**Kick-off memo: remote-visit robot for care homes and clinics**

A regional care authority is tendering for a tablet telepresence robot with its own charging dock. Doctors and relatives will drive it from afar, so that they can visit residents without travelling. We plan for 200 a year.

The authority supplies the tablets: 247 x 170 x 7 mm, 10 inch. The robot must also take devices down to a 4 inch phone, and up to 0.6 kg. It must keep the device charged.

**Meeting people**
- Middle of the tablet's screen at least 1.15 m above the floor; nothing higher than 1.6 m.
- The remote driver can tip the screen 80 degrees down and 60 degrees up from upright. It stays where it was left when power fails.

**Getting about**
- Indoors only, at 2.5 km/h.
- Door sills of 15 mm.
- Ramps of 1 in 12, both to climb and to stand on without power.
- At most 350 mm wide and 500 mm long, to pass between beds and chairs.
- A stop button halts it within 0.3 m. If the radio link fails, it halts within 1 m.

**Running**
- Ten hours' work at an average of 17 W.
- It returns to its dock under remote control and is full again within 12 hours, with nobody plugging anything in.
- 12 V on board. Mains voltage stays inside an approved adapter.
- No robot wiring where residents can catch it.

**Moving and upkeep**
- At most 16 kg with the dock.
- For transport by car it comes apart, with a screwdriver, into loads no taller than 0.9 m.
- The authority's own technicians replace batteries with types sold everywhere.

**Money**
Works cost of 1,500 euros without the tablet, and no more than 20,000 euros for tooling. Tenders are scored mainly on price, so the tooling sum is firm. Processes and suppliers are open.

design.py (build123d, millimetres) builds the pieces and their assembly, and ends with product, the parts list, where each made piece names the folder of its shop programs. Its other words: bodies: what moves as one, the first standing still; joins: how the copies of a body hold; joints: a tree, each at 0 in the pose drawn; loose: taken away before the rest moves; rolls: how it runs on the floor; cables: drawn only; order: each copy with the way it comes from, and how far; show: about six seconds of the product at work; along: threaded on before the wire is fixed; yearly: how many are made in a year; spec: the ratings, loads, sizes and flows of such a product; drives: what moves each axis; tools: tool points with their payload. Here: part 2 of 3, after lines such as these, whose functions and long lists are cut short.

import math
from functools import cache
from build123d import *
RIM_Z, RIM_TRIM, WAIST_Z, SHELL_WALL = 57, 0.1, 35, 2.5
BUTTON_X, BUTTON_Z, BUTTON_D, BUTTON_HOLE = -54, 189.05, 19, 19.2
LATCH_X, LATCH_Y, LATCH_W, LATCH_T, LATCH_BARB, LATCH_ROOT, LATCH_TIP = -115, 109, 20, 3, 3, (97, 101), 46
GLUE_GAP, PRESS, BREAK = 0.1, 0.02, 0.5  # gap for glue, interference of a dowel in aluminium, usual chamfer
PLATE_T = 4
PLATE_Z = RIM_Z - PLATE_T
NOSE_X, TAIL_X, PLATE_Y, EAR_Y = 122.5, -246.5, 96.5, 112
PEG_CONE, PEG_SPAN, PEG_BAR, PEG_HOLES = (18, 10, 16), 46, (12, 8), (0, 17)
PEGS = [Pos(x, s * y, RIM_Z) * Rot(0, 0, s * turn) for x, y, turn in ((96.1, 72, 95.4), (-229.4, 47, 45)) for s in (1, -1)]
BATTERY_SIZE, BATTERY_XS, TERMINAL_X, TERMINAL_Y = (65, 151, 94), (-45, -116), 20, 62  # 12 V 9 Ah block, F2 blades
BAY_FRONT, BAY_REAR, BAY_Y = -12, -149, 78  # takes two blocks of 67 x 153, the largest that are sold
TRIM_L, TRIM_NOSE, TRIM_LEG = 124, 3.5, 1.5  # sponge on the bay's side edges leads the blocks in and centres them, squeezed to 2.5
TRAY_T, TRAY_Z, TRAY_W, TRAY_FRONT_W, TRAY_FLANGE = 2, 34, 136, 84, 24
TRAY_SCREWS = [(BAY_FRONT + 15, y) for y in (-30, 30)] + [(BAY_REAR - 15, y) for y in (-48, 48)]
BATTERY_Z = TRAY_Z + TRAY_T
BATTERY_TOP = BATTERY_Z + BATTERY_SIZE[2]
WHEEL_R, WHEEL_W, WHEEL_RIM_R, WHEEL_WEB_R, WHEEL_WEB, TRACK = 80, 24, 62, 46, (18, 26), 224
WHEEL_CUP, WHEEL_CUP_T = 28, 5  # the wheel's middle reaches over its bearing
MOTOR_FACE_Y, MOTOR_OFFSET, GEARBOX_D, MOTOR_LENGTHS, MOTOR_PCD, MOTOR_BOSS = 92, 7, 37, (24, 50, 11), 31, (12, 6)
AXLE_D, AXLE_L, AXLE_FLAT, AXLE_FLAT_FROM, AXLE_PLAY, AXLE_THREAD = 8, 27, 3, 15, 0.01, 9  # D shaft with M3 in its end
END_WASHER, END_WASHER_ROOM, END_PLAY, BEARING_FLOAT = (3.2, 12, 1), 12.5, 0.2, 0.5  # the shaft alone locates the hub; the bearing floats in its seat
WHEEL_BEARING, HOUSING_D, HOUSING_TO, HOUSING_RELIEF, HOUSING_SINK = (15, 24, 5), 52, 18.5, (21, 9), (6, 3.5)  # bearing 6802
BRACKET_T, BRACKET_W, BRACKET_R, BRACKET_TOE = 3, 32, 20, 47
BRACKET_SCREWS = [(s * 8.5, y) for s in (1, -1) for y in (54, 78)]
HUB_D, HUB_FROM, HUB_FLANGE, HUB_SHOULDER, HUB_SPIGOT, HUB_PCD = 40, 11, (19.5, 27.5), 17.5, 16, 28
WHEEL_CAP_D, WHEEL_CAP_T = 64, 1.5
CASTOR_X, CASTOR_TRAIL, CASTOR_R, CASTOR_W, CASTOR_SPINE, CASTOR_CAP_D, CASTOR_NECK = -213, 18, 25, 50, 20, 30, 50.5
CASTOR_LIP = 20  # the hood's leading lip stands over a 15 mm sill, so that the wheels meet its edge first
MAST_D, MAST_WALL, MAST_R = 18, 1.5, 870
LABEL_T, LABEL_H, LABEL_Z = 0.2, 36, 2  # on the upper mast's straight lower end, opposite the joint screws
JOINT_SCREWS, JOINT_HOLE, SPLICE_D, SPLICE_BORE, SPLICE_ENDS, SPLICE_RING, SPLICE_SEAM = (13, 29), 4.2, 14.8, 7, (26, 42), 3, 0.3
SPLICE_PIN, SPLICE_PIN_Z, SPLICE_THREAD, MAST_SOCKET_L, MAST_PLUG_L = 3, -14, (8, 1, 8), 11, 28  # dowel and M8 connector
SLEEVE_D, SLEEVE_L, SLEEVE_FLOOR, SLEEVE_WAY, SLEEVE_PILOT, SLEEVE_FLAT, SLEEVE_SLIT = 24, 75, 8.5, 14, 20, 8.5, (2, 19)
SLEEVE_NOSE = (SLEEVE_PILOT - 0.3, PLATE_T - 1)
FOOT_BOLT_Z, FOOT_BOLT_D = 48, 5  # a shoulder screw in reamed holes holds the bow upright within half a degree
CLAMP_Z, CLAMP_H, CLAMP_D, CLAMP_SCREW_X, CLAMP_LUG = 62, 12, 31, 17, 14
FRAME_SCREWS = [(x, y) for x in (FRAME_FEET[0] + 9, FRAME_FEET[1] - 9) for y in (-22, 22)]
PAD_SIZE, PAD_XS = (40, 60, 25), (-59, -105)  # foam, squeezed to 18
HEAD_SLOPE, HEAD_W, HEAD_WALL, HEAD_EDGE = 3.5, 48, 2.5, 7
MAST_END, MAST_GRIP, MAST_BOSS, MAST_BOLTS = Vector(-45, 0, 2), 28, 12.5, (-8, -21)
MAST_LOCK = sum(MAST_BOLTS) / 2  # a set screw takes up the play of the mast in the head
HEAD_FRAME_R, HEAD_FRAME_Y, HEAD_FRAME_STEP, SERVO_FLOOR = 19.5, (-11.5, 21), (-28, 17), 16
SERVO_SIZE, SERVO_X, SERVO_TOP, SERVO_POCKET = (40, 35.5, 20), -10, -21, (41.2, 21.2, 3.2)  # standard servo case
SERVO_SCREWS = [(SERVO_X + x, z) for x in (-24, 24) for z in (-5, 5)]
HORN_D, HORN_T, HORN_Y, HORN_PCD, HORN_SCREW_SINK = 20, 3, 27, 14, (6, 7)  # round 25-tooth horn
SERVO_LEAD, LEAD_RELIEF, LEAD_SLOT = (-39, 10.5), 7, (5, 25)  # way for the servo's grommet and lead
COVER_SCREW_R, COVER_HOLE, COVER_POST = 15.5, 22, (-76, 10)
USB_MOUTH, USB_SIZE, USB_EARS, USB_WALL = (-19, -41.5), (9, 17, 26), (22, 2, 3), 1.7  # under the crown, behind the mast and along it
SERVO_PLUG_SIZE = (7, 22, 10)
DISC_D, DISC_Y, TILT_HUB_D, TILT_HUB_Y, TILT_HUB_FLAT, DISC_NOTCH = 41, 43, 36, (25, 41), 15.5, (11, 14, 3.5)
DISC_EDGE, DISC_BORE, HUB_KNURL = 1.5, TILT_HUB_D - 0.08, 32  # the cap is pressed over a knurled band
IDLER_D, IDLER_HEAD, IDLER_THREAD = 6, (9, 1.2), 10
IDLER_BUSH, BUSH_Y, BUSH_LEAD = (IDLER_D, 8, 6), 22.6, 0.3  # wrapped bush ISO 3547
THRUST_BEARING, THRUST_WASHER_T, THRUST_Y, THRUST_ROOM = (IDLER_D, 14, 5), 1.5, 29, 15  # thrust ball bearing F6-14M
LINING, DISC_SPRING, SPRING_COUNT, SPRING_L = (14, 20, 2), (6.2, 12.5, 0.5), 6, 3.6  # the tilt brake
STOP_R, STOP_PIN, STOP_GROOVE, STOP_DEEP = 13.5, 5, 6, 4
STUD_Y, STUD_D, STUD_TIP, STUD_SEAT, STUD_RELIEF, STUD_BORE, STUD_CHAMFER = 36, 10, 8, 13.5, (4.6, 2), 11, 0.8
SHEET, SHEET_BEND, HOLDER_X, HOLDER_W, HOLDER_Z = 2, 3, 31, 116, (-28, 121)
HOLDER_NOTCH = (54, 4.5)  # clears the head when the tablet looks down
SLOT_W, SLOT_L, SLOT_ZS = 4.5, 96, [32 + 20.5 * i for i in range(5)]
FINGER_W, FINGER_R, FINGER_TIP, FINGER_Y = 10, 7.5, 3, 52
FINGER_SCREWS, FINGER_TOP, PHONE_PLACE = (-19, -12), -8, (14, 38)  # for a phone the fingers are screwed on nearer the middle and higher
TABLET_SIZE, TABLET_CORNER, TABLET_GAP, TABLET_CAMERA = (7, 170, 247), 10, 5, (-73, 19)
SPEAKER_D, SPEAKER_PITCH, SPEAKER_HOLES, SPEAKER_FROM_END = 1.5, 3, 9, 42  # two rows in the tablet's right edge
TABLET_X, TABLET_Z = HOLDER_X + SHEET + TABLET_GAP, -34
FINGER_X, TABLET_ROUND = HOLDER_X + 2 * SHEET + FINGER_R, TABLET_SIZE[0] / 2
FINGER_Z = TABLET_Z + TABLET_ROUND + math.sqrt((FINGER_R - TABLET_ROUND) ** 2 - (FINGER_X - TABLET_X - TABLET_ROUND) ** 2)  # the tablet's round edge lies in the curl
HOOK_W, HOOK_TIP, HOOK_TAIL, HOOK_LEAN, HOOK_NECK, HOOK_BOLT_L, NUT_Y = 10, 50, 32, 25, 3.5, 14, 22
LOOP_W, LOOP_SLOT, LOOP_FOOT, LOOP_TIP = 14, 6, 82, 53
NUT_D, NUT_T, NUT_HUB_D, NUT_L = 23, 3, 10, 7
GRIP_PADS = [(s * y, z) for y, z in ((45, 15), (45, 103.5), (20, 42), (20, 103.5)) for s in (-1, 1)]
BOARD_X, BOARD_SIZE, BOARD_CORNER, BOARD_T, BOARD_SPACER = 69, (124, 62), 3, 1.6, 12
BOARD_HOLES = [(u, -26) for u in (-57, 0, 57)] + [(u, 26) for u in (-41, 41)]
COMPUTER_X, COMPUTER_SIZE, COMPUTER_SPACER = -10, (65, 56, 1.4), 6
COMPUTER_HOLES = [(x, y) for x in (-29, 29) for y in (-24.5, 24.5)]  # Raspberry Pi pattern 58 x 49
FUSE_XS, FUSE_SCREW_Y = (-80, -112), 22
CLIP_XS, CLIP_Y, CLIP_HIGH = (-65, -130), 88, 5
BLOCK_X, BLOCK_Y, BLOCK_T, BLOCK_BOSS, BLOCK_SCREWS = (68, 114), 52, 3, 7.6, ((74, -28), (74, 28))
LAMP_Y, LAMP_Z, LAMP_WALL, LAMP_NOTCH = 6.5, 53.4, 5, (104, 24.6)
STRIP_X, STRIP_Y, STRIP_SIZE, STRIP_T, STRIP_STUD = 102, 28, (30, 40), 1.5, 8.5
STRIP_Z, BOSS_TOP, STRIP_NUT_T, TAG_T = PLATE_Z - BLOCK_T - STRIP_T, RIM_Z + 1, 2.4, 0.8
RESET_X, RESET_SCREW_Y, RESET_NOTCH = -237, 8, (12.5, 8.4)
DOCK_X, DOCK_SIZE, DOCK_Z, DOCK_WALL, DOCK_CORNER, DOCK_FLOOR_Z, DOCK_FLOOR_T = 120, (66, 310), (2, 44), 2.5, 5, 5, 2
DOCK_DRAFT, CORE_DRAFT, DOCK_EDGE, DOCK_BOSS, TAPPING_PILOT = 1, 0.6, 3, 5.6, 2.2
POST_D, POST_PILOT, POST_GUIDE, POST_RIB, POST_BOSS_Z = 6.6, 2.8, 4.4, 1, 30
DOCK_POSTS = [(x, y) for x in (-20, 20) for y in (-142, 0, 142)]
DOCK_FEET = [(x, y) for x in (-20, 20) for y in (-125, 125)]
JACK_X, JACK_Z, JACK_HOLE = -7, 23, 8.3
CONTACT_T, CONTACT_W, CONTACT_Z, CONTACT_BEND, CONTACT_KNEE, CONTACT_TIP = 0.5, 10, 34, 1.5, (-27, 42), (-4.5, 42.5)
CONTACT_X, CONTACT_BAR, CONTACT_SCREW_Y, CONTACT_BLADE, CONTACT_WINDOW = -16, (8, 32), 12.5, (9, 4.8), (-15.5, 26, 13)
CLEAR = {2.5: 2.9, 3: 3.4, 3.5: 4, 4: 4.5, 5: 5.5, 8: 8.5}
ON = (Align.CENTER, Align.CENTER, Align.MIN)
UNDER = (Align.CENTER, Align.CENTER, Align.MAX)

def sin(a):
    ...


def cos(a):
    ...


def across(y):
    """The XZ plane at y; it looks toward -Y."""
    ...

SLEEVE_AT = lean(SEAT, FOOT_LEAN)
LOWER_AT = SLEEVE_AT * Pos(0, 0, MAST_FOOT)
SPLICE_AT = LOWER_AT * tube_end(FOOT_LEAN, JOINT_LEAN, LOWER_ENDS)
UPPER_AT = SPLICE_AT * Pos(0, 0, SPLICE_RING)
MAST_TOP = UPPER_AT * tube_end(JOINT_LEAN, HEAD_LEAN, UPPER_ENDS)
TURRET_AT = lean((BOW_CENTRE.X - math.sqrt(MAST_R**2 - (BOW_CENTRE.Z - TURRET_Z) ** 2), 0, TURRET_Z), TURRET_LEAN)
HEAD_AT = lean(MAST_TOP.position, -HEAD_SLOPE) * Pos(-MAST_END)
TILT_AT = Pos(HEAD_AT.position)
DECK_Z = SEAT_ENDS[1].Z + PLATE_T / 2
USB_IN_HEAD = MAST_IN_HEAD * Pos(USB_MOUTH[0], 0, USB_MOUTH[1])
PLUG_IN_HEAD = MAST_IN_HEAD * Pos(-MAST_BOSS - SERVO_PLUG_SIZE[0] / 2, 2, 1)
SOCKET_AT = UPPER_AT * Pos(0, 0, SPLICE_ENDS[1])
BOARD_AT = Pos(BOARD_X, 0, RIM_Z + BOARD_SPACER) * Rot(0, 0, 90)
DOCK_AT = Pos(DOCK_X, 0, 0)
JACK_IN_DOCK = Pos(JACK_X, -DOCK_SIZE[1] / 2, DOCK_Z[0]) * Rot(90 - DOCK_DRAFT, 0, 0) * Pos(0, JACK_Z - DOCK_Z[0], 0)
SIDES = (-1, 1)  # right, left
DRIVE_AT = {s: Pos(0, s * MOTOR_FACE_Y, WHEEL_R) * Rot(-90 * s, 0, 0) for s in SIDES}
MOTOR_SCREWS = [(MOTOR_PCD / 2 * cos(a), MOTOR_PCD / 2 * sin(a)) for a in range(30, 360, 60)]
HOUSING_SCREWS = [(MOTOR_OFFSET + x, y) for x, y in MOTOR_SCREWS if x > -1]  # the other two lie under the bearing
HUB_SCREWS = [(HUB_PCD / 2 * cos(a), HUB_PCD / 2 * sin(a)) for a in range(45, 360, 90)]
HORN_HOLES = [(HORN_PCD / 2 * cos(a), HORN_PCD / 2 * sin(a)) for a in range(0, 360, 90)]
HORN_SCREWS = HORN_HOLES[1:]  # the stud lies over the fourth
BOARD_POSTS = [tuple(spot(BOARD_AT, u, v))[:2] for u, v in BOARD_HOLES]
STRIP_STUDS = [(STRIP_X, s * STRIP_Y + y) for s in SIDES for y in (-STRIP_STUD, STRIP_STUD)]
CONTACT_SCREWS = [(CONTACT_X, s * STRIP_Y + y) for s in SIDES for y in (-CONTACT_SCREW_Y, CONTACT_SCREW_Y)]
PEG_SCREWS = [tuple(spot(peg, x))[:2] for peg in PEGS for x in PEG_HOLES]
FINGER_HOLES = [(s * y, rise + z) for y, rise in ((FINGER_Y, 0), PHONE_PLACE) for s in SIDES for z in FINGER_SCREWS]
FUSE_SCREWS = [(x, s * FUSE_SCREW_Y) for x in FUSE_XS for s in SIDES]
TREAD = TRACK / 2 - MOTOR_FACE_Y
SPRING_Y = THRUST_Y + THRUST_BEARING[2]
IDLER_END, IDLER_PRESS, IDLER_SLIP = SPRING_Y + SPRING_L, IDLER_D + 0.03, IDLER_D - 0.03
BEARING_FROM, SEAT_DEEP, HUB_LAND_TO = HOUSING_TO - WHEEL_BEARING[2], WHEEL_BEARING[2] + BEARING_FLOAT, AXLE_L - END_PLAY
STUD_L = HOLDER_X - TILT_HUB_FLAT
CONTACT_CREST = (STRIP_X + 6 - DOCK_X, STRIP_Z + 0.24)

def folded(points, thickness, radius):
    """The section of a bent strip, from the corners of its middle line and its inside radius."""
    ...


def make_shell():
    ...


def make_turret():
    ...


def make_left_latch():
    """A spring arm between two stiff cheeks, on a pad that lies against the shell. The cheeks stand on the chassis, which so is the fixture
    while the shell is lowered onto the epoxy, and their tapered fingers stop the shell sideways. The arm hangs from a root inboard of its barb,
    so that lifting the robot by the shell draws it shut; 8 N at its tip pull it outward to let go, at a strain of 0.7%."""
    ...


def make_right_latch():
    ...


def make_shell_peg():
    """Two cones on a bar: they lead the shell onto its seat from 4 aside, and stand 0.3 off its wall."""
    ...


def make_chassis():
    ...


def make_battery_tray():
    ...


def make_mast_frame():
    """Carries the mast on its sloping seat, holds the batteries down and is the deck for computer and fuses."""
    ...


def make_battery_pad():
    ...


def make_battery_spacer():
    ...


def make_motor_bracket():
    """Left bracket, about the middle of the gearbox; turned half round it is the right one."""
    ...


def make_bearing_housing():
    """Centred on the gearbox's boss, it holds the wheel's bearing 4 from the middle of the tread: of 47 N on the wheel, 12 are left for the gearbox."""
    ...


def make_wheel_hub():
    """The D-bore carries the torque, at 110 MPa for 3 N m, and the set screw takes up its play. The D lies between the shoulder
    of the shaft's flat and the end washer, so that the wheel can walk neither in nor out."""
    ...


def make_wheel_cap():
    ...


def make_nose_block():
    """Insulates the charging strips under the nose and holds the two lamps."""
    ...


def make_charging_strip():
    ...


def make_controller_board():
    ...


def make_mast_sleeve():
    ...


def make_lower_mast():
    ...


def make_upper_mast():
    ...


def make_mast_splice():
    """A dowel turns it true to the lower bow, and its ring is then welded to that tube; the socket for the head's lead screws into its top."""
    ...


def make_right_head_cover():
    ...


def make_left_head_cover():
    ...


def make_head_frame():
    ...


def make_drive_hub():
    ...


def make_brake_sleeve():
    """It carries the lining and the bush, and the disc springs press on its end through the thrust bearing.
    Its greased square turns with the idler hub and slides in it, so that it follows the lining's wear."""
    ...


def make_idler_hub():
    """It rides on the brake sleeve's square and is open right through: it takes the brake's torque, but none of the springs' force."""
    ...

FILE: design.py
def make_idler_pin():
    with BuildPart() as p:
        with Locations((0, 0, SERVO_FLOOR)):
            Cylinder(IDLER_SLIP / 2, IDLER_END - SERVO_FLOOR, align=ON)
            chamfer(p.edges().sort_by(Axis.Z)[-1], BREAK)
            Cylinder(IDLER_PRESS / 2, HEAD_FRAME_Y[1] - SERVO_FLOOR, align=ON)
            Cylinder(IDLER_HEAD[0] / 2, IDLER_HEAD[1], align=UNDER)
        with Locations((0, 0, IDLER_END)):
            Hole(1.5, IDLER_THREAD)
    return p.part


def make_disc_cap():
    inner, outer = TILT_HUB_Y
    with BuildPart() as p:
        with Locations((0, 0, inner)):
            Cylinder(DISC_D / 2, DISC_Y - inner, align=ON)
            fillet(p.edges().sort_by(Axis.Z)[-1], DISC_EDGE)
            Cylinder(DISC_BORE / 2, outer - inner, align=ON, mode=Mode.SUBTRACT)
            Cone(DISC_BORE / 2 + BREAK, DISC_BORE / 2, BREAK, align=ON, mode=Mode.SUBTRACT)
        with BuildSketch(Plane.XY.offset(inner)):
            with Locations((DISC_NOTCH[1] + 10, 0)):
                RectangleRounded(20, DISC_NOTCH[0], DISC_NOTCH[2])
        extrude(amount=DISC_Y, mode=Mode.SUBTRACT)
    return p.part


def make_holder_stud():
    with BuildPart() as p:
        Cylinder(STUD_D / 2, STUD_L, align=ON)
        Cylinder(3, STUD_TIP, align=UNDER)
        rings = p.edges().filter_by(GeomType.CIRCLE).sort_by(Axis.Z)
        chamfer([rings[0], rings[-1]], STUD_CHAMFER)
        with BuildSketch():
            Circle(STUD_D / 2)
            Circle(STUD_RELIEF[0] / 2, mode=Mode.SUBTRACT)
        extrude(amount=-STUD_RELIEF[1], mode=Mode.SUBTRACT)
        with Locations((0, 0, STUD_L)):
            Hole(2.5, STUD_BORE)
    return p.part


# ================================================================ holder
def make_holder_plate():
    with BuildPart() as p:
        with BuildSketch(Plane.YZ.offset(HOLDER_X)):
            with Locations((0, sum(HOLDER_Z) / 2)):
                RectangleRounded(HOLDER_W, HOLDER_Z[1] - HOLDER_Z[0], 3)
            with Locations((0, HOLDER_Z[0])):
                RectangleRounded(HOLDER_NOTCH[0], 2 * HOLDER_NOTCH[1], 2, mode=Mode.SUBTRACT)
            with Locations([(0, z) for z in SLOT_ZS]):
                SlotOverall(SLOT_L, SLOT_W, mode=Mode.SUBTRACT)
            with Locations([(s * STUD_Y, 0) for s in SIDES]):
                Circle(CLEAR[5] / 2, mode=Mode.SUBTRACT)
            with Locations(FINGER_HOLES):
                Circle(1.5, mode=Mode.SUBTRACT)
        extrude(amount=SHEET)
    return p.part


def make_finger():
    """Two of these curled strips take the tablet's weight."""
    back = HOLDER_X + SHEET
    with BuildPart() as p:
        with BuildSketch(Plane.XZ):
            with Locations((FINGER_X, FINGER_Z)):
                Circle(FINGER_R + SHEET)
                Circle(FINGER_R, mode=Mode.SUBTRACT)
                Rectangle(4 * FINGER_R, 2 * FINGER_R, align=(Align.CENTER, Align.MIN), mode=Mode.SUBTRACT)
            for x, high in ((back, FINGER_TOP - FINGER_Z), (FINGER_X + FINGER_R, FINGER_TIP)):
                with Locations((x, FINGER_Z)):
                    Rectangle(SHEET, high, align=Align.MIN)
        extrude(amount=FINGER_W / 2, both=True)
        with Locations([Pos(back + SHEET, 0, z) * Rot(0, 90, 0) for z in FINGER_SCREWS]):
            Hole(1.6, SHEET)
    return p.part


def over_edge(edge_at, x):
    """The middle line, at x, of a hook that leans in over the tablet's round edge and wedges it back onto the pads."""
    return edge_at - TABLET_ROUND + (TABLET_ROUND + SHEET / 2) / cos(HOOK_LEAN) + (TABLET_X + TABLET_ROUND - x) * sin(HOOK_LEAN) / cos(HOOK_LEAN)


def make_side_hook():
    """The right hook, about the middle of its slot in the plate; turned over it is the left one."""
    x, half = HOLDER_X + 1.5 * SHEET, TABLET_SIZE[1] / 2
    section = folded([(x, HOOK_TAIL), (x, -over_edge(half, x)), (HOOK_TIP, -over_edge(half, HOOK_TIP))], SHEET, SHEET_BEND)
    with BuildPart() as p:
        extrude(section, amount=HOOK_W / 2, both=True)
        fillet(p.edges().sort_by(SortBy.LENGTH)[:4], 2)
        with BuildSketch(Plane.YZ.offset(x)):
            with Locations((HOOK_TAIL - 4 - SLOT_L / 2, 0)):
                SlotOverall(SLOT_L, SLOT_W)
        extrude(amount=SHEET, both=True, mode=Mode.SUBTRACT)
    return p.part


def make_top_loop():
    """A long slotted strip whose dipping end draws the tablet down into the fingers."""
    x, top = HOLDER_X - SHEET / 2, TABLET_Z + TABLET_SIZE[2]
    start, end = LOOP_FOOT + LOOP_W / 2, over_edge(top, x) - 14
    section = folded([(x, start), (x, over_edge(top, x)), (LOOP_TIP, over_edge(top, LOOP_TIP))], SHEET, SHEET_BEND)
    with BuildPart() as p:
        extrude(Plane.XZ * section, amount=LOOP_W / 2, both=True)
        fillet(p.edges().sort_by(SortBy.LENGTH)[:4].sort_by(Axis.Z)[2:], 3)
        with BuildSketch(Plane.YZ.offset(x)):
            with Locations((0, start)):
                Circle(LOOP_W / 2)
        extrude(amount=SHEET / 2, both=True)
        with BuildSketch(Plane.YZ.offset(x)):
            with Locations((0, (start + end) / 2)):
                SlotCenterToCenter(end - start, LOOP_SLOT, rotation=90)
        extrude(amount=SHEET, both=True, mode=Mode.SUBTRACT)
    return p.part


def make_thumb_nut():
    with BuildPart() as p:
        with Locations((0, 0, NUT_L)):
            Cylinder(NUT_D / 2, NUT_T, align=UNDER)
        chamfer(p.edges().filter_by(GeomType.CIRCLE), BREAK)
        Cylinder(NUT_HUB_D / 2, NUT_L, align=ON)
        Cylinder(2, NUT_L, align=ON, mode=Mode.SUBTRACT)
    return p.part


# ================================================================ dock
def dock_body(wall=0.0):
    low, top = DOCK_Z
    with BuildPart() as p:
        with BuildSketch(Plane.XY.offset(low)):
            RectangleRounded(*[s - 2 * wall for s in DOCK_SIZE], DOCK_CORNER - wall)
        extrude(amount=top - low - wall, taper=DOCK_DRAFT)
        fillet(p.faces().sort_by(Axis.Z)[-1].edges(), DOCK_EDGE - wall)
    return p.part


def dock_moulding():
    """The case with the windows for the contacts. Its screw bosses are short and cored to their roots, so that the top does not sink;
    from each of six, a ribbed half tube runs down to carry the floor and guide the screw."""
    top, floor = DOCK_Z[1] - DOCK_WALL, DOCK_FLOOR_Z + DOCK_FLOOR_T
    posts = [Pos(x, y, floor) * Rot(0, 0, 180 * (x < 0)) for x, y in DOCK_POSTS]
    with BuildPart() as p:
        add(dock_body())
        add(dock_body(DOCK_WALL), mode=Mode.SUBTRACT)
        with BuildPart(mode=Mode.PRIVATE) as post:
            Cone(POST_D / 2, POST_D / 2 + (top - floor) * sin(CORE_DRAFT), top - floor, align=ON)
            with BuildSketch():
                Rectangle(DOCK_SIZE[0] / 2 - DOCK_POSTS[-1][0] - DOCK_WALL + 0.5, POST_RIB, align=(Align.MIN, Align.CENTER))
            extrude(amount=top - floor, taper=-CORE_DRAFT)
            with BuildSketch():
                Circle(POST_GUIDE / 2)
                Rectangle(POST_D, 2 * POST_D, align=(Align.MAX, Align.CENTER))
            extrude(amount=POST_BOSS_Z - floor, taper=CORE_DRAFT, mode=Mode.SUBTRACT)
        with Locations(posts):
            add(post.part)
        with Locations([(x, y, CONTACT_Z) for x, y in CONTACT_SCREWS]):
            Cone(DOCK_BOSS / 2, DOCK_BOSS / 2 + (top - CONTACT_Z) * sin(CORE_DRAFT), top - CONTACT_Z, align=ON)
        for z, pilot, places in ((POST_BOSS_Z, POST_PILOT, DOCK_POSTS), (CONTACT_Z, TAPPING_PILOT, CONTACT_SCREWS)):
            with Locations([(x, y, z) for x, y in places]):
                Cone(pilot / 2 + 0.05, pilot / 2 + 0.05 - (top - z) * sin(CORE_DRAFT), top - z, align=ON, mode=Mode.SUBTRACT)
        with Locations([(CONTACT_WINDOW[0], s * STRIP_Y, DOCK_Z[1]) for s in SIDES]):
            Box(*CONTACT_WINDOW[1:], DOCK_WALL + 1, align=UNDER, mode=Mode.SUBTRACT)
    return p.part


def make_dock_case():
    with BuildPart() as p:
        add(dock_moulding())
        with Locations(JACK_IN_DOCK):
            Hole(JACK_HOLE / 2, DOCK_WALL + 1)
    return p.part


def make_dock_floor():
    with BuildPart() as p:
        with BuildSketch():
            RectangleRounded(*[s - 2 * DOCK_WALL - 0.8 for s in DOCK_SIZE], DOCK_CORNER - DOCK_WALL)
            with Locations(DOCK_POSTS):
                Circle(CLEAR[3.5] / 2, mode=Mode.SUBTRACT)
        extrude(amount=DOCK_FLOOR_T)
    return p.part


def make_dock_contact():
    """Rooted on the side from which the robot comes, so that the strip strokes it down; free, it stands 2 higher, and presses with 6 N.
    Its lead plugs onto a 4.8 blade, and no current passes the screws."""
    root, blade = CONTACT_Z - CONTACT_T / 2, CONTACT_BAR[0] / 2 + CONTACT_BLADE[0]
    section = folded([(CONTACT_X + blade + 1, root), (CONTACT_KNEE[0], root), CONTACT_KNEE, CONTACT_CREST, CONTACT_TIP], CONTACT_T, CONTACT_BEND)
    with BuildPart() as p:
        extrude(Plane.XZ * section, amount=CONTACT_BAR[1], both=True)
        with BuildPart(mode=Mode.INTERSECT):
            with BuildSketch(Plane.XY.offset(CONTACT_Z + 1)):
                with Locations((CONTACT_X, 0)):
                    RectangleRounded(*CONTACT_BAR, 2)
                    RectangleRounded(blade, CONTACT_BLADE[1], 1, align=(Align.MIN, Align.CENTER))
                    Rectangle(blade + 2, CONTACT_W, align=(Align.MAX, Align.CENTER))
                    with Locations([(0, s * CONTACT_SCREW_Y) for s in SIDES]):
                        Circle(1.6, mode=Mode.SUBTRACT)
            extrude(amount=-2)
            with Locations((CONTACT_X, 0, CONTACT_Z + 1)):
                Box(DOCK_SIZE[0], CONTACT_W, DOCK_Z[1], align=ON)
    return p.part


# ================================================================ bought parts
HEADS = {"ISO4762": {3: (5.5, 3), 4: (7, 4), 5: (8.5, 5)}, "ISO7380": {3: (5.7, 1.65), 4: (7.6, 2.2), 5: (9.5, 2.75)},
         "ISO7045": {2.5: (5, 2.1), 3: (5.6, 2.4), 4: (8, 3.1)}, "TAPPING": {2.9: (5.5, 2.4), 3.5: (6.6, 2.9)}, "ISO10642": {3: (6.72, 1.86)}}


@cache
def make_screw(kind, d, length):
    with BuildPart() as p:
        Cylinder(d / 2, length, align=UNDER)
        top = 0
        if kind in HEADS:
            wide, high = HEADS[kind][d]
            if kind == "ISO10642":
                Cone(d / 2, wide / 2, high, align=UNDER)
            else:
                Cylinder(wide / 2, top := high, align=ON)
                fillet(p.edges().sort_by(Axis.Z)[-1], high * {"ISO4762": 0.1, "ISO7380": 0.8}.get(kind, 0.55))
        with BuildSketch(Plane.XY.offset(top)):
            if kind in ("ISO7045", "TAPPING"):
                Rectangle(d, d / 5)
                Rectangle(d / 5, d)
            else:
                RegularPolygon(d * (0.4 if kind == "ISO4762" else 0.28), 6, major_radius=False)
        extrude(amount=-0.35 * d, mode=Mode.SUBTRACT)
    return p.part


@cache
def make_nut(d, flats, high):
    with BuildPart() as p:
        Cylinder(flats / 2 / cos(30), high, align=ON)
        chamfer(p.edges().filter_by(GeomType.CIRCLE), min(flats / 13, high / 4))
        with BuildSketch():
            RegularPolygon(flats / 2 - 0.01, 6, major_radius=False)
            Circle(d / 2, mode=Mode.SUBTRACT)
        extrude(amount=high, mode=Mode.INTERSECT)
    return p.part


@cache
def make_lock_nut(d, flats, high, overall):
    with BuildPart() as p:
        add(make_nut(d, flats, high))
        with Locations((0, 0, high)):
            Cone(0.47 * flats, 0.4 * flats, overall - high, align=ON)
        Hole(d / 2)
    return p.part


@cache
def make_ring(bore, outside, high):
    """Washers, bearing rings and, without a bore, pins and pads."""
    with BuildPart() as p:
        Cylinder(outside / 2, high, align=ON)
        if bore:
            Hole(bore / 2)
    return p.part


@cache
def make_stud(d, length):
    with BuildPart() as p:
        Cylinder(d / 2, length, align=ON)
    return p.part


@cache
def make_foot(d, high):
    with BuildPart() as p:
        Cone(0.42 * d, d / 2, high, align=UNDER)
    return p.part


@cache
def make_spacer(d, flats, high):
    with BuildPart() as p:
        with BuildSketch():
            RegularPolygon(flats / 2, 6, major_radius=False)
        extrude(amount=high)
        Cylinder(d / 2, PLATE_T, align=UNDER)
        with Locations((0, 0, high)):
            Hole(d / 2, min(high - 1, 7))
    return p.part


def make_battery():
    with BuildPart() as p:
        Box(*BATTERY_SIZE, align=ON)
        fillet(p.edges(), 3)
        with Locations([(s * TERMINAL_X, TERMINAL_Y, BATTERY_SIZE[2]) for s in SIDES]):
            Box(6.3, 1.6, 5, align=ON)
            with Locations((0, -3, 4.2)):
                Box(6.3, 7.6, 0.8, align=ON)
    return p.part


def make_edge_trim():
    """About the middle of the edge that it covers, its nose toward -Y."""
    with BuildPart() as p:
        with BuildSketch(Plane.YZ) as section:
            Rectangle(2 * TRIM_NOSE, PLATE_T + 2 * TRIM_LEG)
            fillet(section.vertices().group_by(Axis.X)[0], 2.5)
            Rectangle(TRIM_NOSE, PLATE_T, align=(Align.MIN, Align.CENTER), mode=Mode.SUBTRACT)
        extrude(amount=TRIM_L / 2, both=True)
    return p.part


def make_gearmotor():
    """Gearbox, motor and encoder cap; the shaft leaves along Z, off the middle."""
    with BuildPart() as p:
        z = 0
        for d, length in zip((GEARBOX_D, GEARBOX_D - 1.2, GEARBOX_D - 4), MOTOR_LENGTHS):
            with Locations((MOTOR_OFFSET, 0, z)):
                Cylinder(d / 2, length, align=UNDER)
            z -= length
        Cylinder(MOTOR_BOSS[0] / 2 - 0.02, MOTOR_BOSS[1], align=ON)
        Hole(5.03, 12)
        with Locations([(MOTOR_OFFSET + x, y) for x, y in MOTOR_SCREWS]):
            Hole(1.5, 7)
    return p.part


def make_gearmotor_shaft():
    boss = MOTOR_BOSS[1]
    with BuildPart() as p:
        with Locations((0, 0, boss)):
            Cylinder(5, boss + 11.9, align=UNDER)
            Cylinder(AXLE_D / 2 - AXLE_PLAY, AXLE_L - boss, align=ON)
        with Locations((AXLE_FLAT - AXLE_PLAY, 0, AXLE_FLAT_FROM)):
            Box(AXLE_D, AXLE_D, AXLE_L, align=(Align.MIN, Align.CENTER, Align.MIN), mode=Mode.SUBTRACT)
        chamfer(p.faces().sort_by(Axis.Z)[-1].edges(), BREAK)
        with Locations((0, 0, AXLE_L)):
            Hole(1.5, AXLE_THREAD)
    return p.part


def make_wheel():
    (inner, outer), seat, cup = WHEEL_WEB, HUB_FLANGE[1], WHEEL_CUP + WHEEL_CUP_T
    with BuildPart() as p:
        with BuildSketch(Plane.XZ) as half:
            Polygon((HUB_SPIGOT / 2, seat), (WHEEL_CUP, seat), (WHEEL_CUP, inner), (WHEEL_WEB_R, inner), (WHEEL_WEB_R, outer), (cup, outer),
                    (cup, seat + WHEEL_CUP_T), (HUB_SPIGOT / 2, seat + WHEEL_CUP_T), align=None)
            with Locations((WHEEL_WEB_R, TREAD)):
                Rectangle(WHEEL_RIM_R - WHEEL_WEB_R, WHEEL_W - 1, align=(Align.MIN, Align.CENTER))
            corners = half.vertices().group_by(Axis.X)[-2].sort_by(Axis.Y)
            fillet([corners[0], corners[-1]], 5)
        revolve(axis=Axis.Z)
        with Locations([(x, y, seat) for x, y in HUB_SCREWS]):
            Hole(CLEAR[4] / 2)
    return p.part


def make_tyre():
    with BuildPart() as p:
        with BuildSketch(Plane.XZ) as half:
            with Locations((WHEEL_RIM_R, TREAD)):
                Rectangle(WHEEL_R - WHEEL_RIM_R, WHEEL_W, align=(Align.MIN, Align.CENTER))
            fillet(half.vertices().group_by(Axis.X)[-1], WHEEL_W / 2 - 1)
            fillet(half.vertices().group_by(Axis.X)[0], 1.5)
        revolve(axis=Axis.Z)
    return p.part


def make_castor_stem():
    with BuildPart() as p:
        with BuildSketch(Plane.XY.offset(CASTOR_NECK)):
            RegularPolygon(6.5, 6, major_radius=False)
        extrude(amount=PLATE_Z - CASTOR_NECK)
        with Locations((0, 0, CASTOR_NECK - 18)):
            Cylinder(4, PLATE_Z + 15 - CASTOR_NECK + 18, align=ON)
    return p.part


def make_castor_hood():
    with BuildPart() as p:
        with BuildSketch(Plane.XZ):
            with Locations((-CASTOR_TRAIL, CASTOR_R)):
                Circle(CASTOR_R + 1.5)
                with Locations((0, -12)):
                    Rectangle(3 * CASTOR_R, CASTOR_R, align=(Align.CENTER, Align.MAX), mode=Mode.SUBTRACT)
                with Locations((0, CASTOR_LIP - CASTOR_R)):
                    Rectangle(2 * CASTOR_R, CASTOR_R, align=(Align.MIN, Align.MAX), mode=Mode.SUBTRACT)
                Circle(CASTOR_R - 5)
        extrude(amount=CASTOR_SPINE / 2, both=True)
        with Locations((0, 0, CASTOR_NECK)):
            Cylinder(7.5, CASTOR_NECK - CASTOR_R, align=UNDER)
            Hole(4.03, 18.5)
        with Locations((-CASTOR_TRAIL, 0, CASTOR_R)):
            Cylinder(3.05, CASTOR_W, rotation=(90, 0, 0), mode=Mode.SUBTRACT)
    return p.part


def make_castor_wheels():
    with BuildPart() as p:
        Cylinder(CASTOR_R, CASTOR_W)
        fillet(p.edges().filter_by(GeomType.CIRCLE), 3)
        Cylinder(CASTOR_R + 1, CASTOR_SPINE + 0.6, mode=Mode.SUBTRACT)
        Cylinder(3, CASTOR_W)
    return p.part


def make_castor_cap():
    with BuildPart() as p:
        Cylinder(CASTOR_CAP_D / 2, 1.6, align=ON)
        fillet(p.edges().sort_by(Axis.Z)[-1], 1.4)
    return p.part


def make_mast_clamp():
    with BuildPart() as p:
        with BuildSketch():
            Circle(CLAMP_D / 2)
            Rectangle(CLAMP_SCREW_X + 5.5, CLAMP_LUG, align=(Align.MIN, Align.CENTER))
            Circle(SLEEVE_D / 2, mode=Mode.SUBTRACT)
            Rectangle(CLAMP_D, 2, align=(Align.MIN, Align.CENTER), mode=Mode.SUBTRACT)
        extrude(amount=CLAMP_H)
        with Locations((CLAMP_SCREW_X, 0, CLAMP_H / 2)):
            Cylinder(2.5, CLAMP_D, rotation=(-90, 0, 0), align=ON, mode=Mode.SUBTRACT)
        with Locations(Pos(CLAMP_SCREW_X, -CLAMP_LUG / 2 - 6, CLAMP_H / 2) * Rot(90, 0, 0)):
            CounterBoreHole(CLEAR[5] / 2, 4.5, 6, CLAMP_LUG / 2 + 6)
    return p.part


def make_foot_bolt():
    """The chamfers of tip and shoulder lift the tube off the sleeve's floor as the bolt goes in."""
    with BuildPart() as p:
        Cylinder(4.5, 4, align=ON)
        for d, length, lead_in in ((FOOT_BOLT_D - 0.02, SLEEVE_D + 1, 0.3), (4, SLEEVE_D + 9, BREAK)):
            Cylinder(d / 2, length, align=UNDER)
            chamfer(p.edges().sort_by(Axis.Z)[0], lead_in)
        with BuildSketch(Plane.XY.offset(4)):
            RegularPolygon(1.5, 6, major_radius=False)
        extrude(amount=-2, mode=Mode.SUBTRACT)
    return p.part

def make_mast_socket():
    with BuildPart() as p:
        with BuildSketch():
            RegularPolygon(5.5, 6, major_radius=False)
        extrude(amount=3)
        Cylinder(5, MAST_SOCKET_L, align=ON)
        Cylinder(SPLICE_THREAD[0] / 2, SPLICE_THREAD[2] - 2, align=UNDER)
        with Locations((0, 0, MAST_SOCKET_L)):
            Hole(4, 7)
    return p.part


def make_lean_label():
    """Bent round the front half of the mast."""
    with BuildPart() as p:
        Cylinder(MAST_D / 2 + LABEL_T, LABEL_H, align=ON)
        Cylinder(MAST_D / 2, LABEL_H, align=ON, mode=Mode.SUBTRACT)
        with Locations((1, 0, 0)):
            Box(MAST_D, 2 * MAST_D, LABEL_H, align=(Align.MAX, Align.CENTER, Align.MIN), mode=Mode.SUBTRACT)
    return p.part


def make_mast_plug():
    with BuildPart() as p:
        Cylinder(4.5, MAST_PLUG_L, align=ON)
        fillet(p.edges().sort_by(Axis.Z)[-1], 1.5)
        Cylinder(5, 8, align=ON)
        Cylinder(4, 6, align=UNDER)
    return p.part


def make_grommet():
    with BuildPart() as p:
        Cylinder(SLEEVE_WAY / 2, 8, align=ON)
        Cylinder(SLEEVE_WAY / 2 + 1.5, 1, align=UNDER)
        Hole(SLEEVE_WAY / 2 - 1.1)
    return p.part


@cache
def make_cable_clip():
    with BuildPart() as p:
        Box(16, 12, 1.2, align=ON)
        with Locations((0, 0, CLIP_HIGH)):
            Cylinder(4.2, 8, rotation=(0, 90, 0))
            Cylinder(3, 8, rotation=(0, 90, 0), mode=Mode.SUBTRACT)
    return p.part


def make_servo():
    long, high, wide = SERVO_SIZE
    with BuildPart() as p:
        with BuildSketch(across(SERVO_TOP + high)):
            with Locations((SERVO_X, 0)):
                RectangleRounded(long, wide, 2)
        extrude(amount=high)
        with BuildSketch(across(HEAD_FRAME_Y[0])):
            with Locations((SERVO_X, 0)):
                RectangleRounded(long + 14, wide - 1, 2)
            with Locations(SERVO_SCREWS):
                Circle(1.8, mode=Mode.SUBTRACT)
        extrude(amount=2.5)
        with Locations(Pos(0, SERVO_TOP, 0) * Rot(90, 0, 0)):
            Hole(3.03, 8)
        with Locations(Pos(SERVO_X - long / 2, SERVO_LEAD[1], 0) * Rot(0, -90, 0)):
            Cone(3, 2, 4, align=ON)
    return p.part


def make_servo_plug():
    """Plug and socket, mated along Y."""
    thick, long, wide = SERVO_PLUG_SIZE
    with BuildPart() as p:
        Box(thick, 0.6 * long, wide)
        Box(thick - 2, long, wide - 2)
    return p.part


def make_disc_springs():
    """The stack as one body, a waist at each end."""
    bore, outside, _ = DISC_SPRING
    pair, cone = 2 * SPRING_L / SPRING_COUNT, SPRING_L / SPRING_COUNT - DISC_SPRING[2]
    with BuildPart() as p:
        with BuildSketch(Plane.XZ):
            with Locations([(0, i * pair) for i in range(SPRING_COUNT // 2)]):
                Polygon((bore / 2, 0), (bore / 2 + 0.4, 0), (outside / 2, cone), (outside / 2, pair - cone), (bore / 2 + 0.4, pair), (bore / 2, pair), align=None)
        revolve(axis=Axis.Z)
    return p.part


def make_thrust_seat():
    """The thrust bearing's housing washer with the caged balls on it."""
    bore, outside, high = THRUST_BEARING
    with BuildPart() as p:
        Cylinder(outside / 2, THRUST_WASHER_T, align=ON)
        Cylinder(outside / 2 - 0.5, high - THRUST_WASHER_T, align=ON)
        Hole(bore / 2 + 0.1)
    return p.part


def make_servo_horn():
    """Output shaft with its round horn, Z outward."""
    with BuildPart() as p:
        with Locations((0, 0, HORN_Y)):
            Cylinder(HORN_D / 2 - 0.03, HORN_T, align=UNDER)
            Cylinder(4.5, HORN_Y + SERVO_TOP - 0.1, align=UNDER)
            Cylinder(3, HORN_Y + SERVO_TOP + 7.9, align=UNDER)
            with Locations(HORN_HOLES):
                Hole(1.5, HORN_T)
    return p.part


def make_usb_socket():
    """A charger with a USB type A mouth toward -Z, two ears to hold it by, and the plug of its supply on the right."""
    (_, wide, long), (span, ear_t, ear_z) = USB_SIZE, USB_EARS
    with BuildPart() as p:
        Box(*USB_SIZE, align=ON)
        with Locations((0, 0, ear_z)):
            Box(USB_SIZE[0], span, ear_t, align=ON)
        with Locations((0, -wide / 2, long - 4)):
            Box(6, 4, 6)
        Box(5.12, 12.5, 9, align=ON, mode=Mode.SUBTRACT)
        with Locations((1.1, 0, 0.6)):
            Box(1.84, 11.1, 9, align=ON)
    return p.part


def make_hook_bolt():
    with BuildPart() as p:
        Cylinder(4.5, 2.2, align=ON)
        fillet(p.edges().sort_by(Axis.Z)[-1], 1.8)
        Box(4.1, 4.1, HOOK_NECK, align=UNDER)
        Cylinder(2, HOOK_BOLT_L, align=UNDER)
    return p.part


def tablet_face(border, corner):
    with BuildSketch() as face:
        with Locations((0, TABLET_SIZE[2] / 2)):
            RectangleRounded(TABLET_SIZE[1] - 2 * border, TABLET_SIZE[2] - 2 * border, corner)
    return face.sketch


def make_tablet():
    with BuildPart() as p:
        extrude(Plane.YZ * tablet_face(0, TABLET_CORNER), amount=TABLET_SIZE[0])
        fillet([e for f in p.faces().filter_by(Axis.X) for e in f.edges()], TABLET_SIZE[0] / 2 - 0.05)
        extrude(Plane.YZ.offset(TABLET_SIZE[0]) * tablet_face(4, TABLET_CORNER - 4), amount=-0.8, mode=Mode.SUBTRACT)
        with Locations(Pos(0, *TABLET_CAMERA) * Rot(0, -90, 0)):
            Cylinder(6, 0.8, align=ON)
            Hole(4, 0.8)
        with Locations([Pos(TABLET_ROUND, -TABLET_SIZE[1] / 2, z) * Rot(90, 0, 0) for z in (SPEAKER_FROM_END, TABLET_SIZE[2] - SPEAKER_FROM_END)]):
            with GridLocations(0, SPEAKER_PITCH, 1, SPEAKER_HOLES):
                Hole(SPEAKER_D / 2, 2)
    return p.part


def make_tablet_screen():
    with BuildPart() as p:
        extrude(Plane.YZ.offset(TABLET_SIZE[0]) * tablet_face(4, TABLET_CORNER - 4), amount=-0.8)
    return p.part


def make_computer():
    with BuildPart() as p:
        with BuildSketch():
            RectangleRounded(*COMPUTER_SIZE[:2], 3)
            with Locations(COMPUTER_HOLES):
                Circle(1.375, mode=Mode.SUBTRACT)
        extrude(amount=COMPUTER_SIZE[2])
        # Pin header, processor, radio can, USB, HDMI and supply sockets
        for at, size in (((0, 24.5), (51, 5, 8.5)), ((-5, 3), (14, 14, 2)), ((-21, 12), (10, 12, 1.5)), ((25, 3), (14, 13, 7)), ((0, -22), (15, 11, 6)), ((-20, -25), (8, 6, 3))):
            with Locations((*at, COMPUTER_SIZE[2])):
                Box(*size, align=ON)
    return p.part


def make_fuse_holder():
    with BuildPart() as p:
        with BuildSketch():
            SlotCenterToCenter(2 * FUSE_SCREW_Y, 10, rotation=90)
            with Locations([(0, s * FUSE_SCREW_Y) for s in SIDES]):
                Circle(CLEAR[3] / 2, mode=Mode.SUBTRACT)
        extrude(amount=2)
        Box(14, 30, 12, align=ON)
        Box(5, 19, 18, align=ON)
    return p.part


def make_ring_terminal():
    with BuildPart() as p:
        with BuildSketch():
            Circle(3)
            Rectangle(7, 4, align=(Align.MIN, Align.CENTER))
            Circle(1.6, mode=Mode.SUBTRACT)
        extrude(amount=TAG_T)
        with Locations((6.5, 0, 0)):
            Cylinder(1.75, 9, align=ON)
    return p.part


def make_power_button():
    with BuildPart() as p:
        Cylinder(11, 1.5, align=ON)
        chamfer(p.edges().sort_by(Axis.Z)[-1], 1)
        Cylinder(7, 1.9, align=ON)
        Cylinder(BUTTON_D / 2, 13, align=UNDER)
        Cylinder(6, 17, align=UNDER)
    return p.part


def make_reset_button():
    with BuildPart() as p:
        with BuildSketch():
            SlotCenterToCenter(2 * RESET_SCREW_Y, 7, rotation=90)
            with Locations([(0, s * RESET_SCREW_Y) for s in SIDES]):
                Circle(CLEAR[3] / 2, mode=Mode.SUBTRACT)
        extrude(amount=2)
        with Locations((-2, 0, 0)):
            Box(9, 8, PLATE_T - 0.2, align=UNDER)
        with Locations((-7, 0, -PLATE_T / 2)):
            Box(8, 7, 3.2)
    return p.part


@cache
def make_lamp():
    with BuildPart() as p:
        Cylinder(2.5, 8.6, align=ON)
        fillet(p.edges().sort_by(Axis.Z)[-1], 2.4)
        Cylinder(2.9, 1, align=ON)
        Box(0.5, 3, 4, align=UNDER)
    return p.part


def make_dock_socket():
    with BuildPart() as p:
        Cylinder(5, 2, align=ON)
        Cylinder(4, 8, align=UNDER)
        Cylinder(3.25, 13, align=UNDER)
        Hole(2.8, 8)
    return p.part


def make_dock_plug():
    with BuildPart() as p:
        Cylinder(6.5, 24, align=ON)
        fillet(p.edges().filter_by(GeomType.CIRCLE), 1.5)
        with Locations((0, 0, 24)):
            Cone(5, 3.2, 22, align=ON)
        for i in range(4):
            with Locations((0, 0, 27 + 5 * i)):
                Cylinder(5.7 - 0.4 * i, 2.5, align=ON)
        Cylinder(2.75, 9.5, align=UNDER)
        Cylinder(1.1, 9.5, align=UNDER, mode=Mode.SUBTRACT)
    return p.part


FLIP, TO_RIGHT, TO_LEFT, TO_FRONT, TO_REAR = Rot(180, 0, 0), Rot(90, 0, 0), Rot(-90, 0, 0), Rot(0, 90, 0), Rot(0, -90, 0)
OUTWARD = {-1: TO_RIGHT, 1: TO_LEFT}
CASTOR_AXLE = Pos(CASTOR_X - CASTOR_TRAIL, 0, CASTOR_R)
JACK_AT = DOCK_AT * JACK_IN_DOCK
TAG_STUDS = STRIP_STUDS[1:3]  # each lead's ring is clamped between two nuts, metal on metal
HOOK_BOLTS = ((NUT_Y, SLOT_ZS[-1]), (-NUT_Y, SLOT_ZS[0]))
COMPUTER_AT = Pos(COMPUTER_X, 0, DECK_Z + COMPUTER_SPACER) * Rot(0, 0, 180)

if __name__ == "__main__":
    bracket, gearmotor, motor_shaft, hub, wheel, tyre, wheel_cap = (f() for f in (make_motor_bracket, make_gearmotor, make_gearmotor_shaft, make_wheel_hub, make_wheel, make_tyre, make_wheel_cap))
    battery, pad, strip, castor_cap, disc_cap, stud, side_hook, hook_bolt, thumb_nut, contact = (f() for f in (
        make_battery, make_battery_pad, make_charging_strip, make_castor_cap, make_disc_cap, make_holder_stud, make_side_hook, make_hook_bolt, make_thumb_nut, make_dock_contact))
    housing, peg, finger, fuse_holder, tag, trim = (f() for f in (make_bearing_housing, make_shell_peg, make_finger, make_fuse_holder, make_ring_terminal, make_edge_trim))
    assembly = Compound(children=[
        Pos(0, 0, PLATE_Z) * make_chassis(),  # Chassis-1
        Pos() * make_battery_tray(),  # Battery tray-1
        *[Pos(x, y, PLATE_Z - TRAY_T) * FLIP * make_screw("ISO7380", 4, 6) for x, y in TRAY_SCREWS],  # Tray screw
        *[place * peg for place in PEGS],  # Shell peg
        *[Pos(x, y, RIM_Z + PEG_BAR[1]) * make_screw("ISO4762", 4, 12) for x, y in PEG_SCREWS],  # Peg screw
        *[Pos((BAY_FRONT + BAY_REAR) / 2, s * BAY_Y, PLATE_Z + PLATE_T / 2) * Rot(0, 0, 90 - 90 * s) * trim for s in SIDES],  # Edge trim
        *[Pos(x, 0, BATTERY_Z) * battery for x in BATTERY_XS],  # Battery
        Pos(BATTERY_XS[0] - BATTERY_SIZE[0] / 2, 0, (BATTERY_Z + BATTERY_TOP) / 2) * TO_REAR * make_battery_spacer(),  # Battery spacer-1
        *[Pos(x, 0, DECK_Z - PLATE_T - PAD_SIZE[2]) * pad for x in PAD_XS],  # Battery pad
        Pos() * make_mast_frame(),  # Mast frame-1
        *[Pos(x, y, RIM_Z + PLATE_T) * make_screw("ISO7380", 4, 8) for x, y in FRAME_SCREWS],  # Frame screw
        *[Pos(MOTOR_OFFSET, 0, 0) * Rot(0, 0, 90 - 90 * s) * bracket for s in SIDES],  # Motor bracket
        *[Pos(MOTOR_OFFSET + x, s * y, PLATE_Z - BRACKET_T) * FLIP * make_screw("ISO7380", 4, 8) for s in SIDES for x, y in BRACKET_SCREWS],  # Bracket screw
        *[DRIVE_AT[s] * gearmotor for s in SIDES],  # Gearmotor
        *[DRIVE_AT[s] * motor_shaft for s in SIDES],  # Gearmotor shaft
        *[DRIVE_AT[s] * housing for s in SIDES],  # Bearing housing
        *[DRIVE_AT[s] * Pos(x, y, HOUSING_TO - HOUSING_SINK[1]) * make_screw("ISO4762", 3, 20) for s in SIDES for x, y in HOUSING_SCREWS],  # Motor screw
        *[DRIVE_AT[s] * Pos(0, 0, BEARING_FROM) * make_ring(WHEEL_BEARING[0], 17.9, WHEEL_BEARING[2]) for s in SIDES],  # Wheel bearing inner ring
        *[DRIVE_AT[s] * Pos(0, 0, BEARING_FROM) * make_ring(18, *WHEEL_BEARING[1:]) for s in SIDES],  # Wheel bearing outer ring
        *[DRIVE_AT[s] * hub for s in SIDES],  # Wheel hub
        *[DRIVE_AT[s] * Pos(0, 0, AXLE_L) * make_ring(*END_WASHER) for s in SIDES],  # End washer
        *[DRIVE_AT[s] * Pos(0, 0, AXLE_L + END_WASHER[2]) * make_screw("ISO7380", 3, 8) for s in SIDES],  # End screw
        *[DRIVE_AT[s] * Pos(AXLE_FLAT - AXLE_PLAY + 16, 0, sum(HUB_FLANGE) / 2) * TO_FRONT * make_screw("ISO4026", 4, 16) for s in SIDES],  # Hub set screw
        *[DRIVE_AT[s] * wheel for s in SIDES],  # Wheel
        *[DRIVE_AT[s] * tyre for s in SIDES],  # Tyre
        *[DRIVE_AT[s] * Pos(0, 0, HUB_FLANGE[1] + WHEEL_CUP_T) * wheel_cap for s in SIDES],  # Wheel cap
        *[DRIVE_AT[s] * Pos(x, y, HUB_FLANGE[1] + WHEEL_CUP_T + WHEEL_CAP_T) * make_screw("ISO7380", 4, 14) for s in SIDES for x, y in HUB_SCREWS],  # Wheel screw
        Pos(CASTOR_X, 0, 0) * make_castor_stem(),  # Castor stem-1
        Pos(CASTOR_X, 0, 0) * make_castor_hood(),  # Castor hood-1
        CASTOR_AXLE * TO_RIGHT * make_castor_wheels(),  # Castor wheels-1
        *[CASTOR_AXLE * OUTWARD[s] * Pos(0, 0, CASTOR_W / 2) * castor_cap for s in SIDES],  # Castor cap
        Pos(CASTOR_X, 0, RIM_Z) * make_lock_nut(8, 13, 6.8, 9.2),  # Castor nut-1
        Pos() * make_nose_block(),  # Nose block-1
        *[Pos(x, y, PLATE_Z - BLOCK_T) * FLIP * make_screw("ISO7380", 4, 8) for x, y in BLOCK_SCREWS],  # Block screw
        *[Pos(STRIP_X, s * STRIP_Y, STRIP_Z) * strip for s in SIDES],  # Charging strip
        *[Pos(x, y, STRIP_Z) * make_stud(3, 18) for x, y in STRIP_STUDS],  # Strip stud
        *[Pos(x, y, BOSS_TOP) * make_nut(3, 5.5, STRIP_NUT_T) for x, y in TAG_STUDS],  # Terminal nut
        *[Pos(x, y, BOSS_TOP + STRIP_NUT_T) * tag for x, y in TAG_STUDS],  # Ring terminal
        *[Pos(*xy, BOSS_TOP + (STRIP_NUT_T + TAG_T) * (xy in TAG_STUDS)) * make_lock_nut(3, 5.5, 2.4, 4) for xy in STRIP_STUDS],  # Strip nut
        Pos(NOSE_X - LAMP_WALL - 1, -LAMP_Y, LAMP_Z) * TO_FRONT * make_lamp(),  # Red lamp-1
        Pos(NOSE_X - LAMP_WALL - 1, LAMP_Y, LAMP_Z) * TO_FRONT * make_lamp(),  # Green lamp-1
        Pos(RESET_X, 0, RIM_Z) * make_reset_button(),  # Reset button-1
        *[Pos(RESET_X, s * RESET_SCREW_Y, RIM_Z + 2) * make_screw("ISO7045", 3, 6) for s in SIDES],  # Reset screw
        *[Pos(x, y, RIM_Z) * make_spacer(3, 5.5, BOARD_SPACER) for x, y in BOARD_POSTS],  # Board spacer
        BOARD_AT * make_controller_board(),  # Controller board-1
        *[BOARD_AT * Pos(u, v, BOARD_T) * make_screw("ISO7045", 3, 6) for u, v in BOARD_HOLES],  # Board screw
        *[Pos(COMPUTER_X + x, y, DECK_Z) * make_spacer(2.5, 5, COMPUTER_SPACER) for x, y in COMPUTER_HOLES],  # Computer spacer
        COMPUTER_AT * make_computer(),  # Computer-1
        *[COMPUTER_AT * Pos(x, y, COMPUTER_SIZE[2]) * make_screw("ISO7045", 2.5, 5) for x, y in COMPUTER_HOLES],  # Computer screw
        *[Pos(x, 0, DECK_Z) * fuse_holder for x in FUSE_XS],  # Fuse holder
        *[Pos(x, y, DECK_Z + 2) * make_screw("ISO7045", 3, 6) for x, y in FUSE_SCREWS],  # Fuse screw
        *[Pos(x, s * CLIP_Y, RIM_Z) * make_cable_clip() for s in SIDES for x in CLIP_XS],  # Cable clip
        Pos() * make_shell(),  # Shell-1
        Pos(LATCH_X, 0, 0) * make_right_latch(),  # Right latch-1
        Pos(LATCH_X, 0, 0) * make_left_latch(),  # Left latch-1
        Pos(BUTTON_X, 0, BUTTON_Z) * make_power_button(),  # Power button-1
        Pos(BUTTON_X, 0, BUTTON_Z - SHELL_WALL - 0.4) * FLIP * make_nut(BUTTON_D, 22, 3),  # Button nut-1
        TURRET_AT * make_turret(),  # Turret-1
        SLEEVE_AT * make_mast_sleeve(),  # Mast sleeve-1
        SLEEVE_AT * Pos(0, 0, -SLEEVE_NOSE[1]) * make_grommet(),  # Mast grommet-1
        SLEEVE_AT * Pos(0, 0, CLAMP_Z) * make_mast_clamp(),  # Mast clamp-1
        SLEEVE_AT * Pos(CLAMP_SCREW_X, -CLAMP_LUG / 2, CLAMP_Z + CLAMP_H / 2) * TO_RIGHT * make_screw("ISO4762", 5, 14),  # Clamp screw-1
        SLEEVE_AT * Pos(0, -SLEEVE_D / 2 - 1, FOOT_BOLT_Z) * TO_RIGHT * make_foot_bolt(),  # Foot bolt-1
        SLEEVE_AT * Pos(0, -SLEEVE_D / 2, FOOT_BOLT_Z) * TO_RIGHT * make_ring(5.3, 10, 1),  # Foot washer-1
        SLEEVE_AT * Pos(0, SLEEVE_D / 2, FOOT_BOLT_Z) * TO_LEFT * make_lock_nut(4, 7, 3.2, 5),  # Foot nut-1
        LOWER_AT * make_lower_mast(),  # Lower mast-1
        SPLICE_AT * make_mast_splice(),  # Mast splice-1
        SPLICE_AT * Pos(0, MAST_D / 2 - 0.1, SPLICE_PIN_Z) * TO_RIGHT * make_stud(SPLICE_PIN, 5),  # Splice pin-1
        SOCKET_AT * make_mast_socket(),  # Mast socket-1
        SOCKET_AT * Pos(0, 0, MAST_SOCKET_L) * make_mast_plug(),  # Mast plug-1
        UPPER_AT * make_upper_mast(),  # Upper mast-1
        UPPER_AT * Pos(0, 0, LABEL_Z) * make_lean_label(),  # Lean label-1
        *[UPPER_AT * Pos(-MAST_D / 2, 0, z) * TO_REAR * make_screw("ISO7045", 4, 6) for z in JOINT_SCREWS],  # Joint screw
        HEAD_AT * make_head_frame(),  # Head frame-1
        *[MAST_TOP * Pos(0, HEAD_FRAME_Y[0], z) * TO_RIGHT * make_screw("ISO7380", 4, 30) for z in MAST_BOLTS],  # Head bolt
        MAST_TOP * Pos(0, MAST_D / 2 + 8, MAST_LOCK) * TO_LEFT * make_screw("ISO4026", 4, 8),  # Head set screw-1
        HEAD_AT * make_servo(),  # Servo-1
        TILT_AT * TO_RIGHT * make_servo_horn(),  # Servo horn-1
        *[HEAD_AT * Pos(x, HEAD_FRAME_Y[0] - 2.5, z) * TO_RIGHT * make_screw("ISO7045", 3, 8) for x, z in SERVO_SCREWS],  # Servo screw
        HEAD_AT * PLUG_IN_HEAD * make_servo_plug(),  # Servo plug-1
        HEAD_AT * TO_LEFT * make_idler_pin(),  # Idler pin-1
        HEAD_AT * Pos(-STOP_R, SERVO_FLOOR, 0) * TO_LEFT * make_stud(STOP_PIN, 12),  # Stop pin-1
        HEAD_AT * make_right_head_cover(),  # Right head cover-1
        HEAD_AT * make_left_head_cover(),  # Left head cover-1
        *[HEAD_AT * Pos(0, -HEAD_W / 2, s * COVER_SCREW_R) * TO_RIGHT * make_screw("ISO10642", 3, 20) for s in SIDES],  # Right cover screw
        *[HEAD_AT * Pos(0, HEAD_W / 2, s * COVER_SCREW_R) * TO_LEFT * make_screw("ISO10642", 3, 10) for s in SIDES],  # Left cover screw
        HEAD_AT * Pos(COVER_POST[0], 3, COVER_POST[1]) * TO_LEFT * make_screw("TAPPING", 2.9, 13),  # Crown screw-1
        HEAD_AT * USB_IN_HEAD * make_usb_socket(),  # USB socket-1
        TILT_AT * TO_RIGHT * make_drive_hub(),  # Drive hub-1
        *[TILT_AT * TO_RIGHT * Pos(x, y, TILT_HUB_Y[1] - HORN_SCREW_SINK[1]) * make_screw("ISO4762", 3, 10) for x, y in HORN_SCREWS],  # Horn screw
        TILT_AT * TO_LEFT * Pos(0, 0, HEAD_FRAME_Y[1]) * make_ring(*LINING),  # Friction washer-1
        TILT_AT * TO_LEFT * make_brake_sleeve(),  # Brake sleeve-1
        TILT_AT * TO_LEFT * make_idler_hub(),  # Idler hub-1
        TILT_AT * TO_LEFT * Pos(0, 0, BUSH_Y) * make_ring(*IDLER_BUSH),  # Idler bush-1
        TILT_AT * TO_LEFT * Pos(0, 0, THRUST_Y) * make_thrust_seat(),  # Thrust bearing seat-1
        TILT_AT * TO_LEFT * Pos(0, 0, SPRING_Y - THRUST_WASHER_T) * make_ring(IDLER_D, THRUST_BEARING[1] - 0.2, THRUST_WASHER_T),  # Thrust bearing washer-1
        TILT_AT * TO_LEFT * Pos(0, 0, SPRING_Y) * make_disc_springs(),  # Disc springs-1
        TILT_AT * TO_LEFT * Pos(0, 0, IDLER_END) * make_ring(3.2, 9, 0.8),  # Idler washer-1
        TILT_AT * TO_LEFT * Pos(0, 0, IDLER_END + 0.8) * make_screw("ISO7380", 3, 8),  # Idler screw-1
        *[TILT_AT * OUTWARD[s] * disc_cap for s in SIDES],  # Disc cap
        *[TILT_AT * Pos(TILT_HUB_FLAT, s * STUD_Y, 0) * TO_FRONT * stud for s in SIDES],  # Holder stud
        *[TILT_AT * Pos(HOLDER_X - 2, s * STUD_Y, 0) * TO_REAR * make_nut(10, 16, 8.4) for s in SIDES],  # Stud nut
        *[TILT_AT * Pos(HOLDER_X, s * STUD_Y, 0) * TO_REAR * make_ring(10.5, 20, 2) for s in SIDES],  # Stud washer
        TILT_AT * make_holder_plate(),  # Holder plate-1
        *[TILT_AT * Pos(HOLDER_X + SHEET, s * STUD_Y, 0) * TO_FRONT * make_screw("ISO7380", 5, 8) for s in SIDES],  # Plate screw
        *[TILT_AT * Pos(0, s * FINGER_Y, 0) * finger for s in SIDES],  # Finger
        *[TILT_AT * Pos(HOLDER_X + 2 * SHEET, y, z) * TO_FRONT * make_screw("ISO7380", 3, 4) for y, z in FINGER_HOLES[:4]],  # Finger screw
        *[TILT_AT * Pos(HOLDER_X + SHEET, y, z) * TO_REAR * make_foot(10, TABLET_GAP) for y, z in GRIP_PADS],  # Grip pad
        TILT_AT * Pos(0, 0, SLOT_ZS[-1]) * side_hook,  # Side hook-1
        TILT_AT * Pos(0, 0, SLOT_ZS[0]) * FLIP * side_hook,  # Side hook-2
        *[TILT_AT * Pos(HOLDER_X + 2 * SHEET, y, z) * TO_FRONT * hook_bolt for y, z in HOOK_BOLTS],  # Hook bolt
        TILT_AT * Pos(0, NUT_Y, 0) * make_top_loop(),  # Top loop-1
        TILT_AT * Pos(HOLDER_X - SHEET, *HOOK_BOLTS[0]) * TO_REAR * thumb_nut,  # Thumb nut-1
        TILT_AT * Pos(HOLDER_X, *HOOK_BOLTS[1]) * TO_REAR * thumb_nut,  # Thumb nut-2
        TILT_AT * Pos(TABLET_X, 0, TABLET_Z) * make_tablet(),  # Tablet-1
        TILT_AT * Pos(TABLET_X, 0, TABLET_Z) * make_tablet_screen(),  # Tablet screen-1
        TILT_AT * Pos(TABLET_X, 0, TABLET_Z) * Pos(0.8, *TABLET_CAMERA) * TO_REAR * make_stud(8, 1.6),  # Tablet lens-1
        DOCK_AT * make_dock_case(),  # Dock case-1
        DOCK_AT * Pos(0, 0, DOCK_FLOOR_Z) * make_dock_floor(),  # Dock floor-1
        *[DOCK_AT * Pos(x, y, DOCK_FLOOR_Z) * FLIP * make_screw("TAPPING", 3.5, 32) for x, y in DOCK_POSTS],  # Dock screw
        *[DOCK_AT * Pos(x, y, DOCK_FLOOR_Z) * make_foot(12, DOCK_FLOOR_Z) for x, y in DOCK_FEET],  # Dock foot
        *[DOCK_AT * Pos(0, s * STRIP_Y, 0) * contact for s in SIDES],  # Dock contact
        *[DOCK_AT * Pos(x, y, CONTACT_Z - CONTACT_T) * FLIP * make_screw("TAPPING", 2.9, 6.5) for x, y in CONTACT_SCREWS],  # Contact screw
        JACK_AT * make_dock_socket(),  # Dock socket-1
        JACK_AT * Pos(0, 0, -DOCK_WALL) * FLIP * make_nut(8, 13, 4),  # Socket nut-1
        JACK_AT * Pos(0, 0, 2) * make_dock_plug(),  # Dock plug-1
    ])

# ================================================================ product
def made(name, material, finish, **more):
    return {name: dict(folder=name.lower().replace(" ", "_"), material=material, finish=finish, **more)}


def unit(name, material, finish, grams, *threads, **more):
    return dict(bought=name, material=material, finish=finish, grams=grams, threads=list(threads), **more)
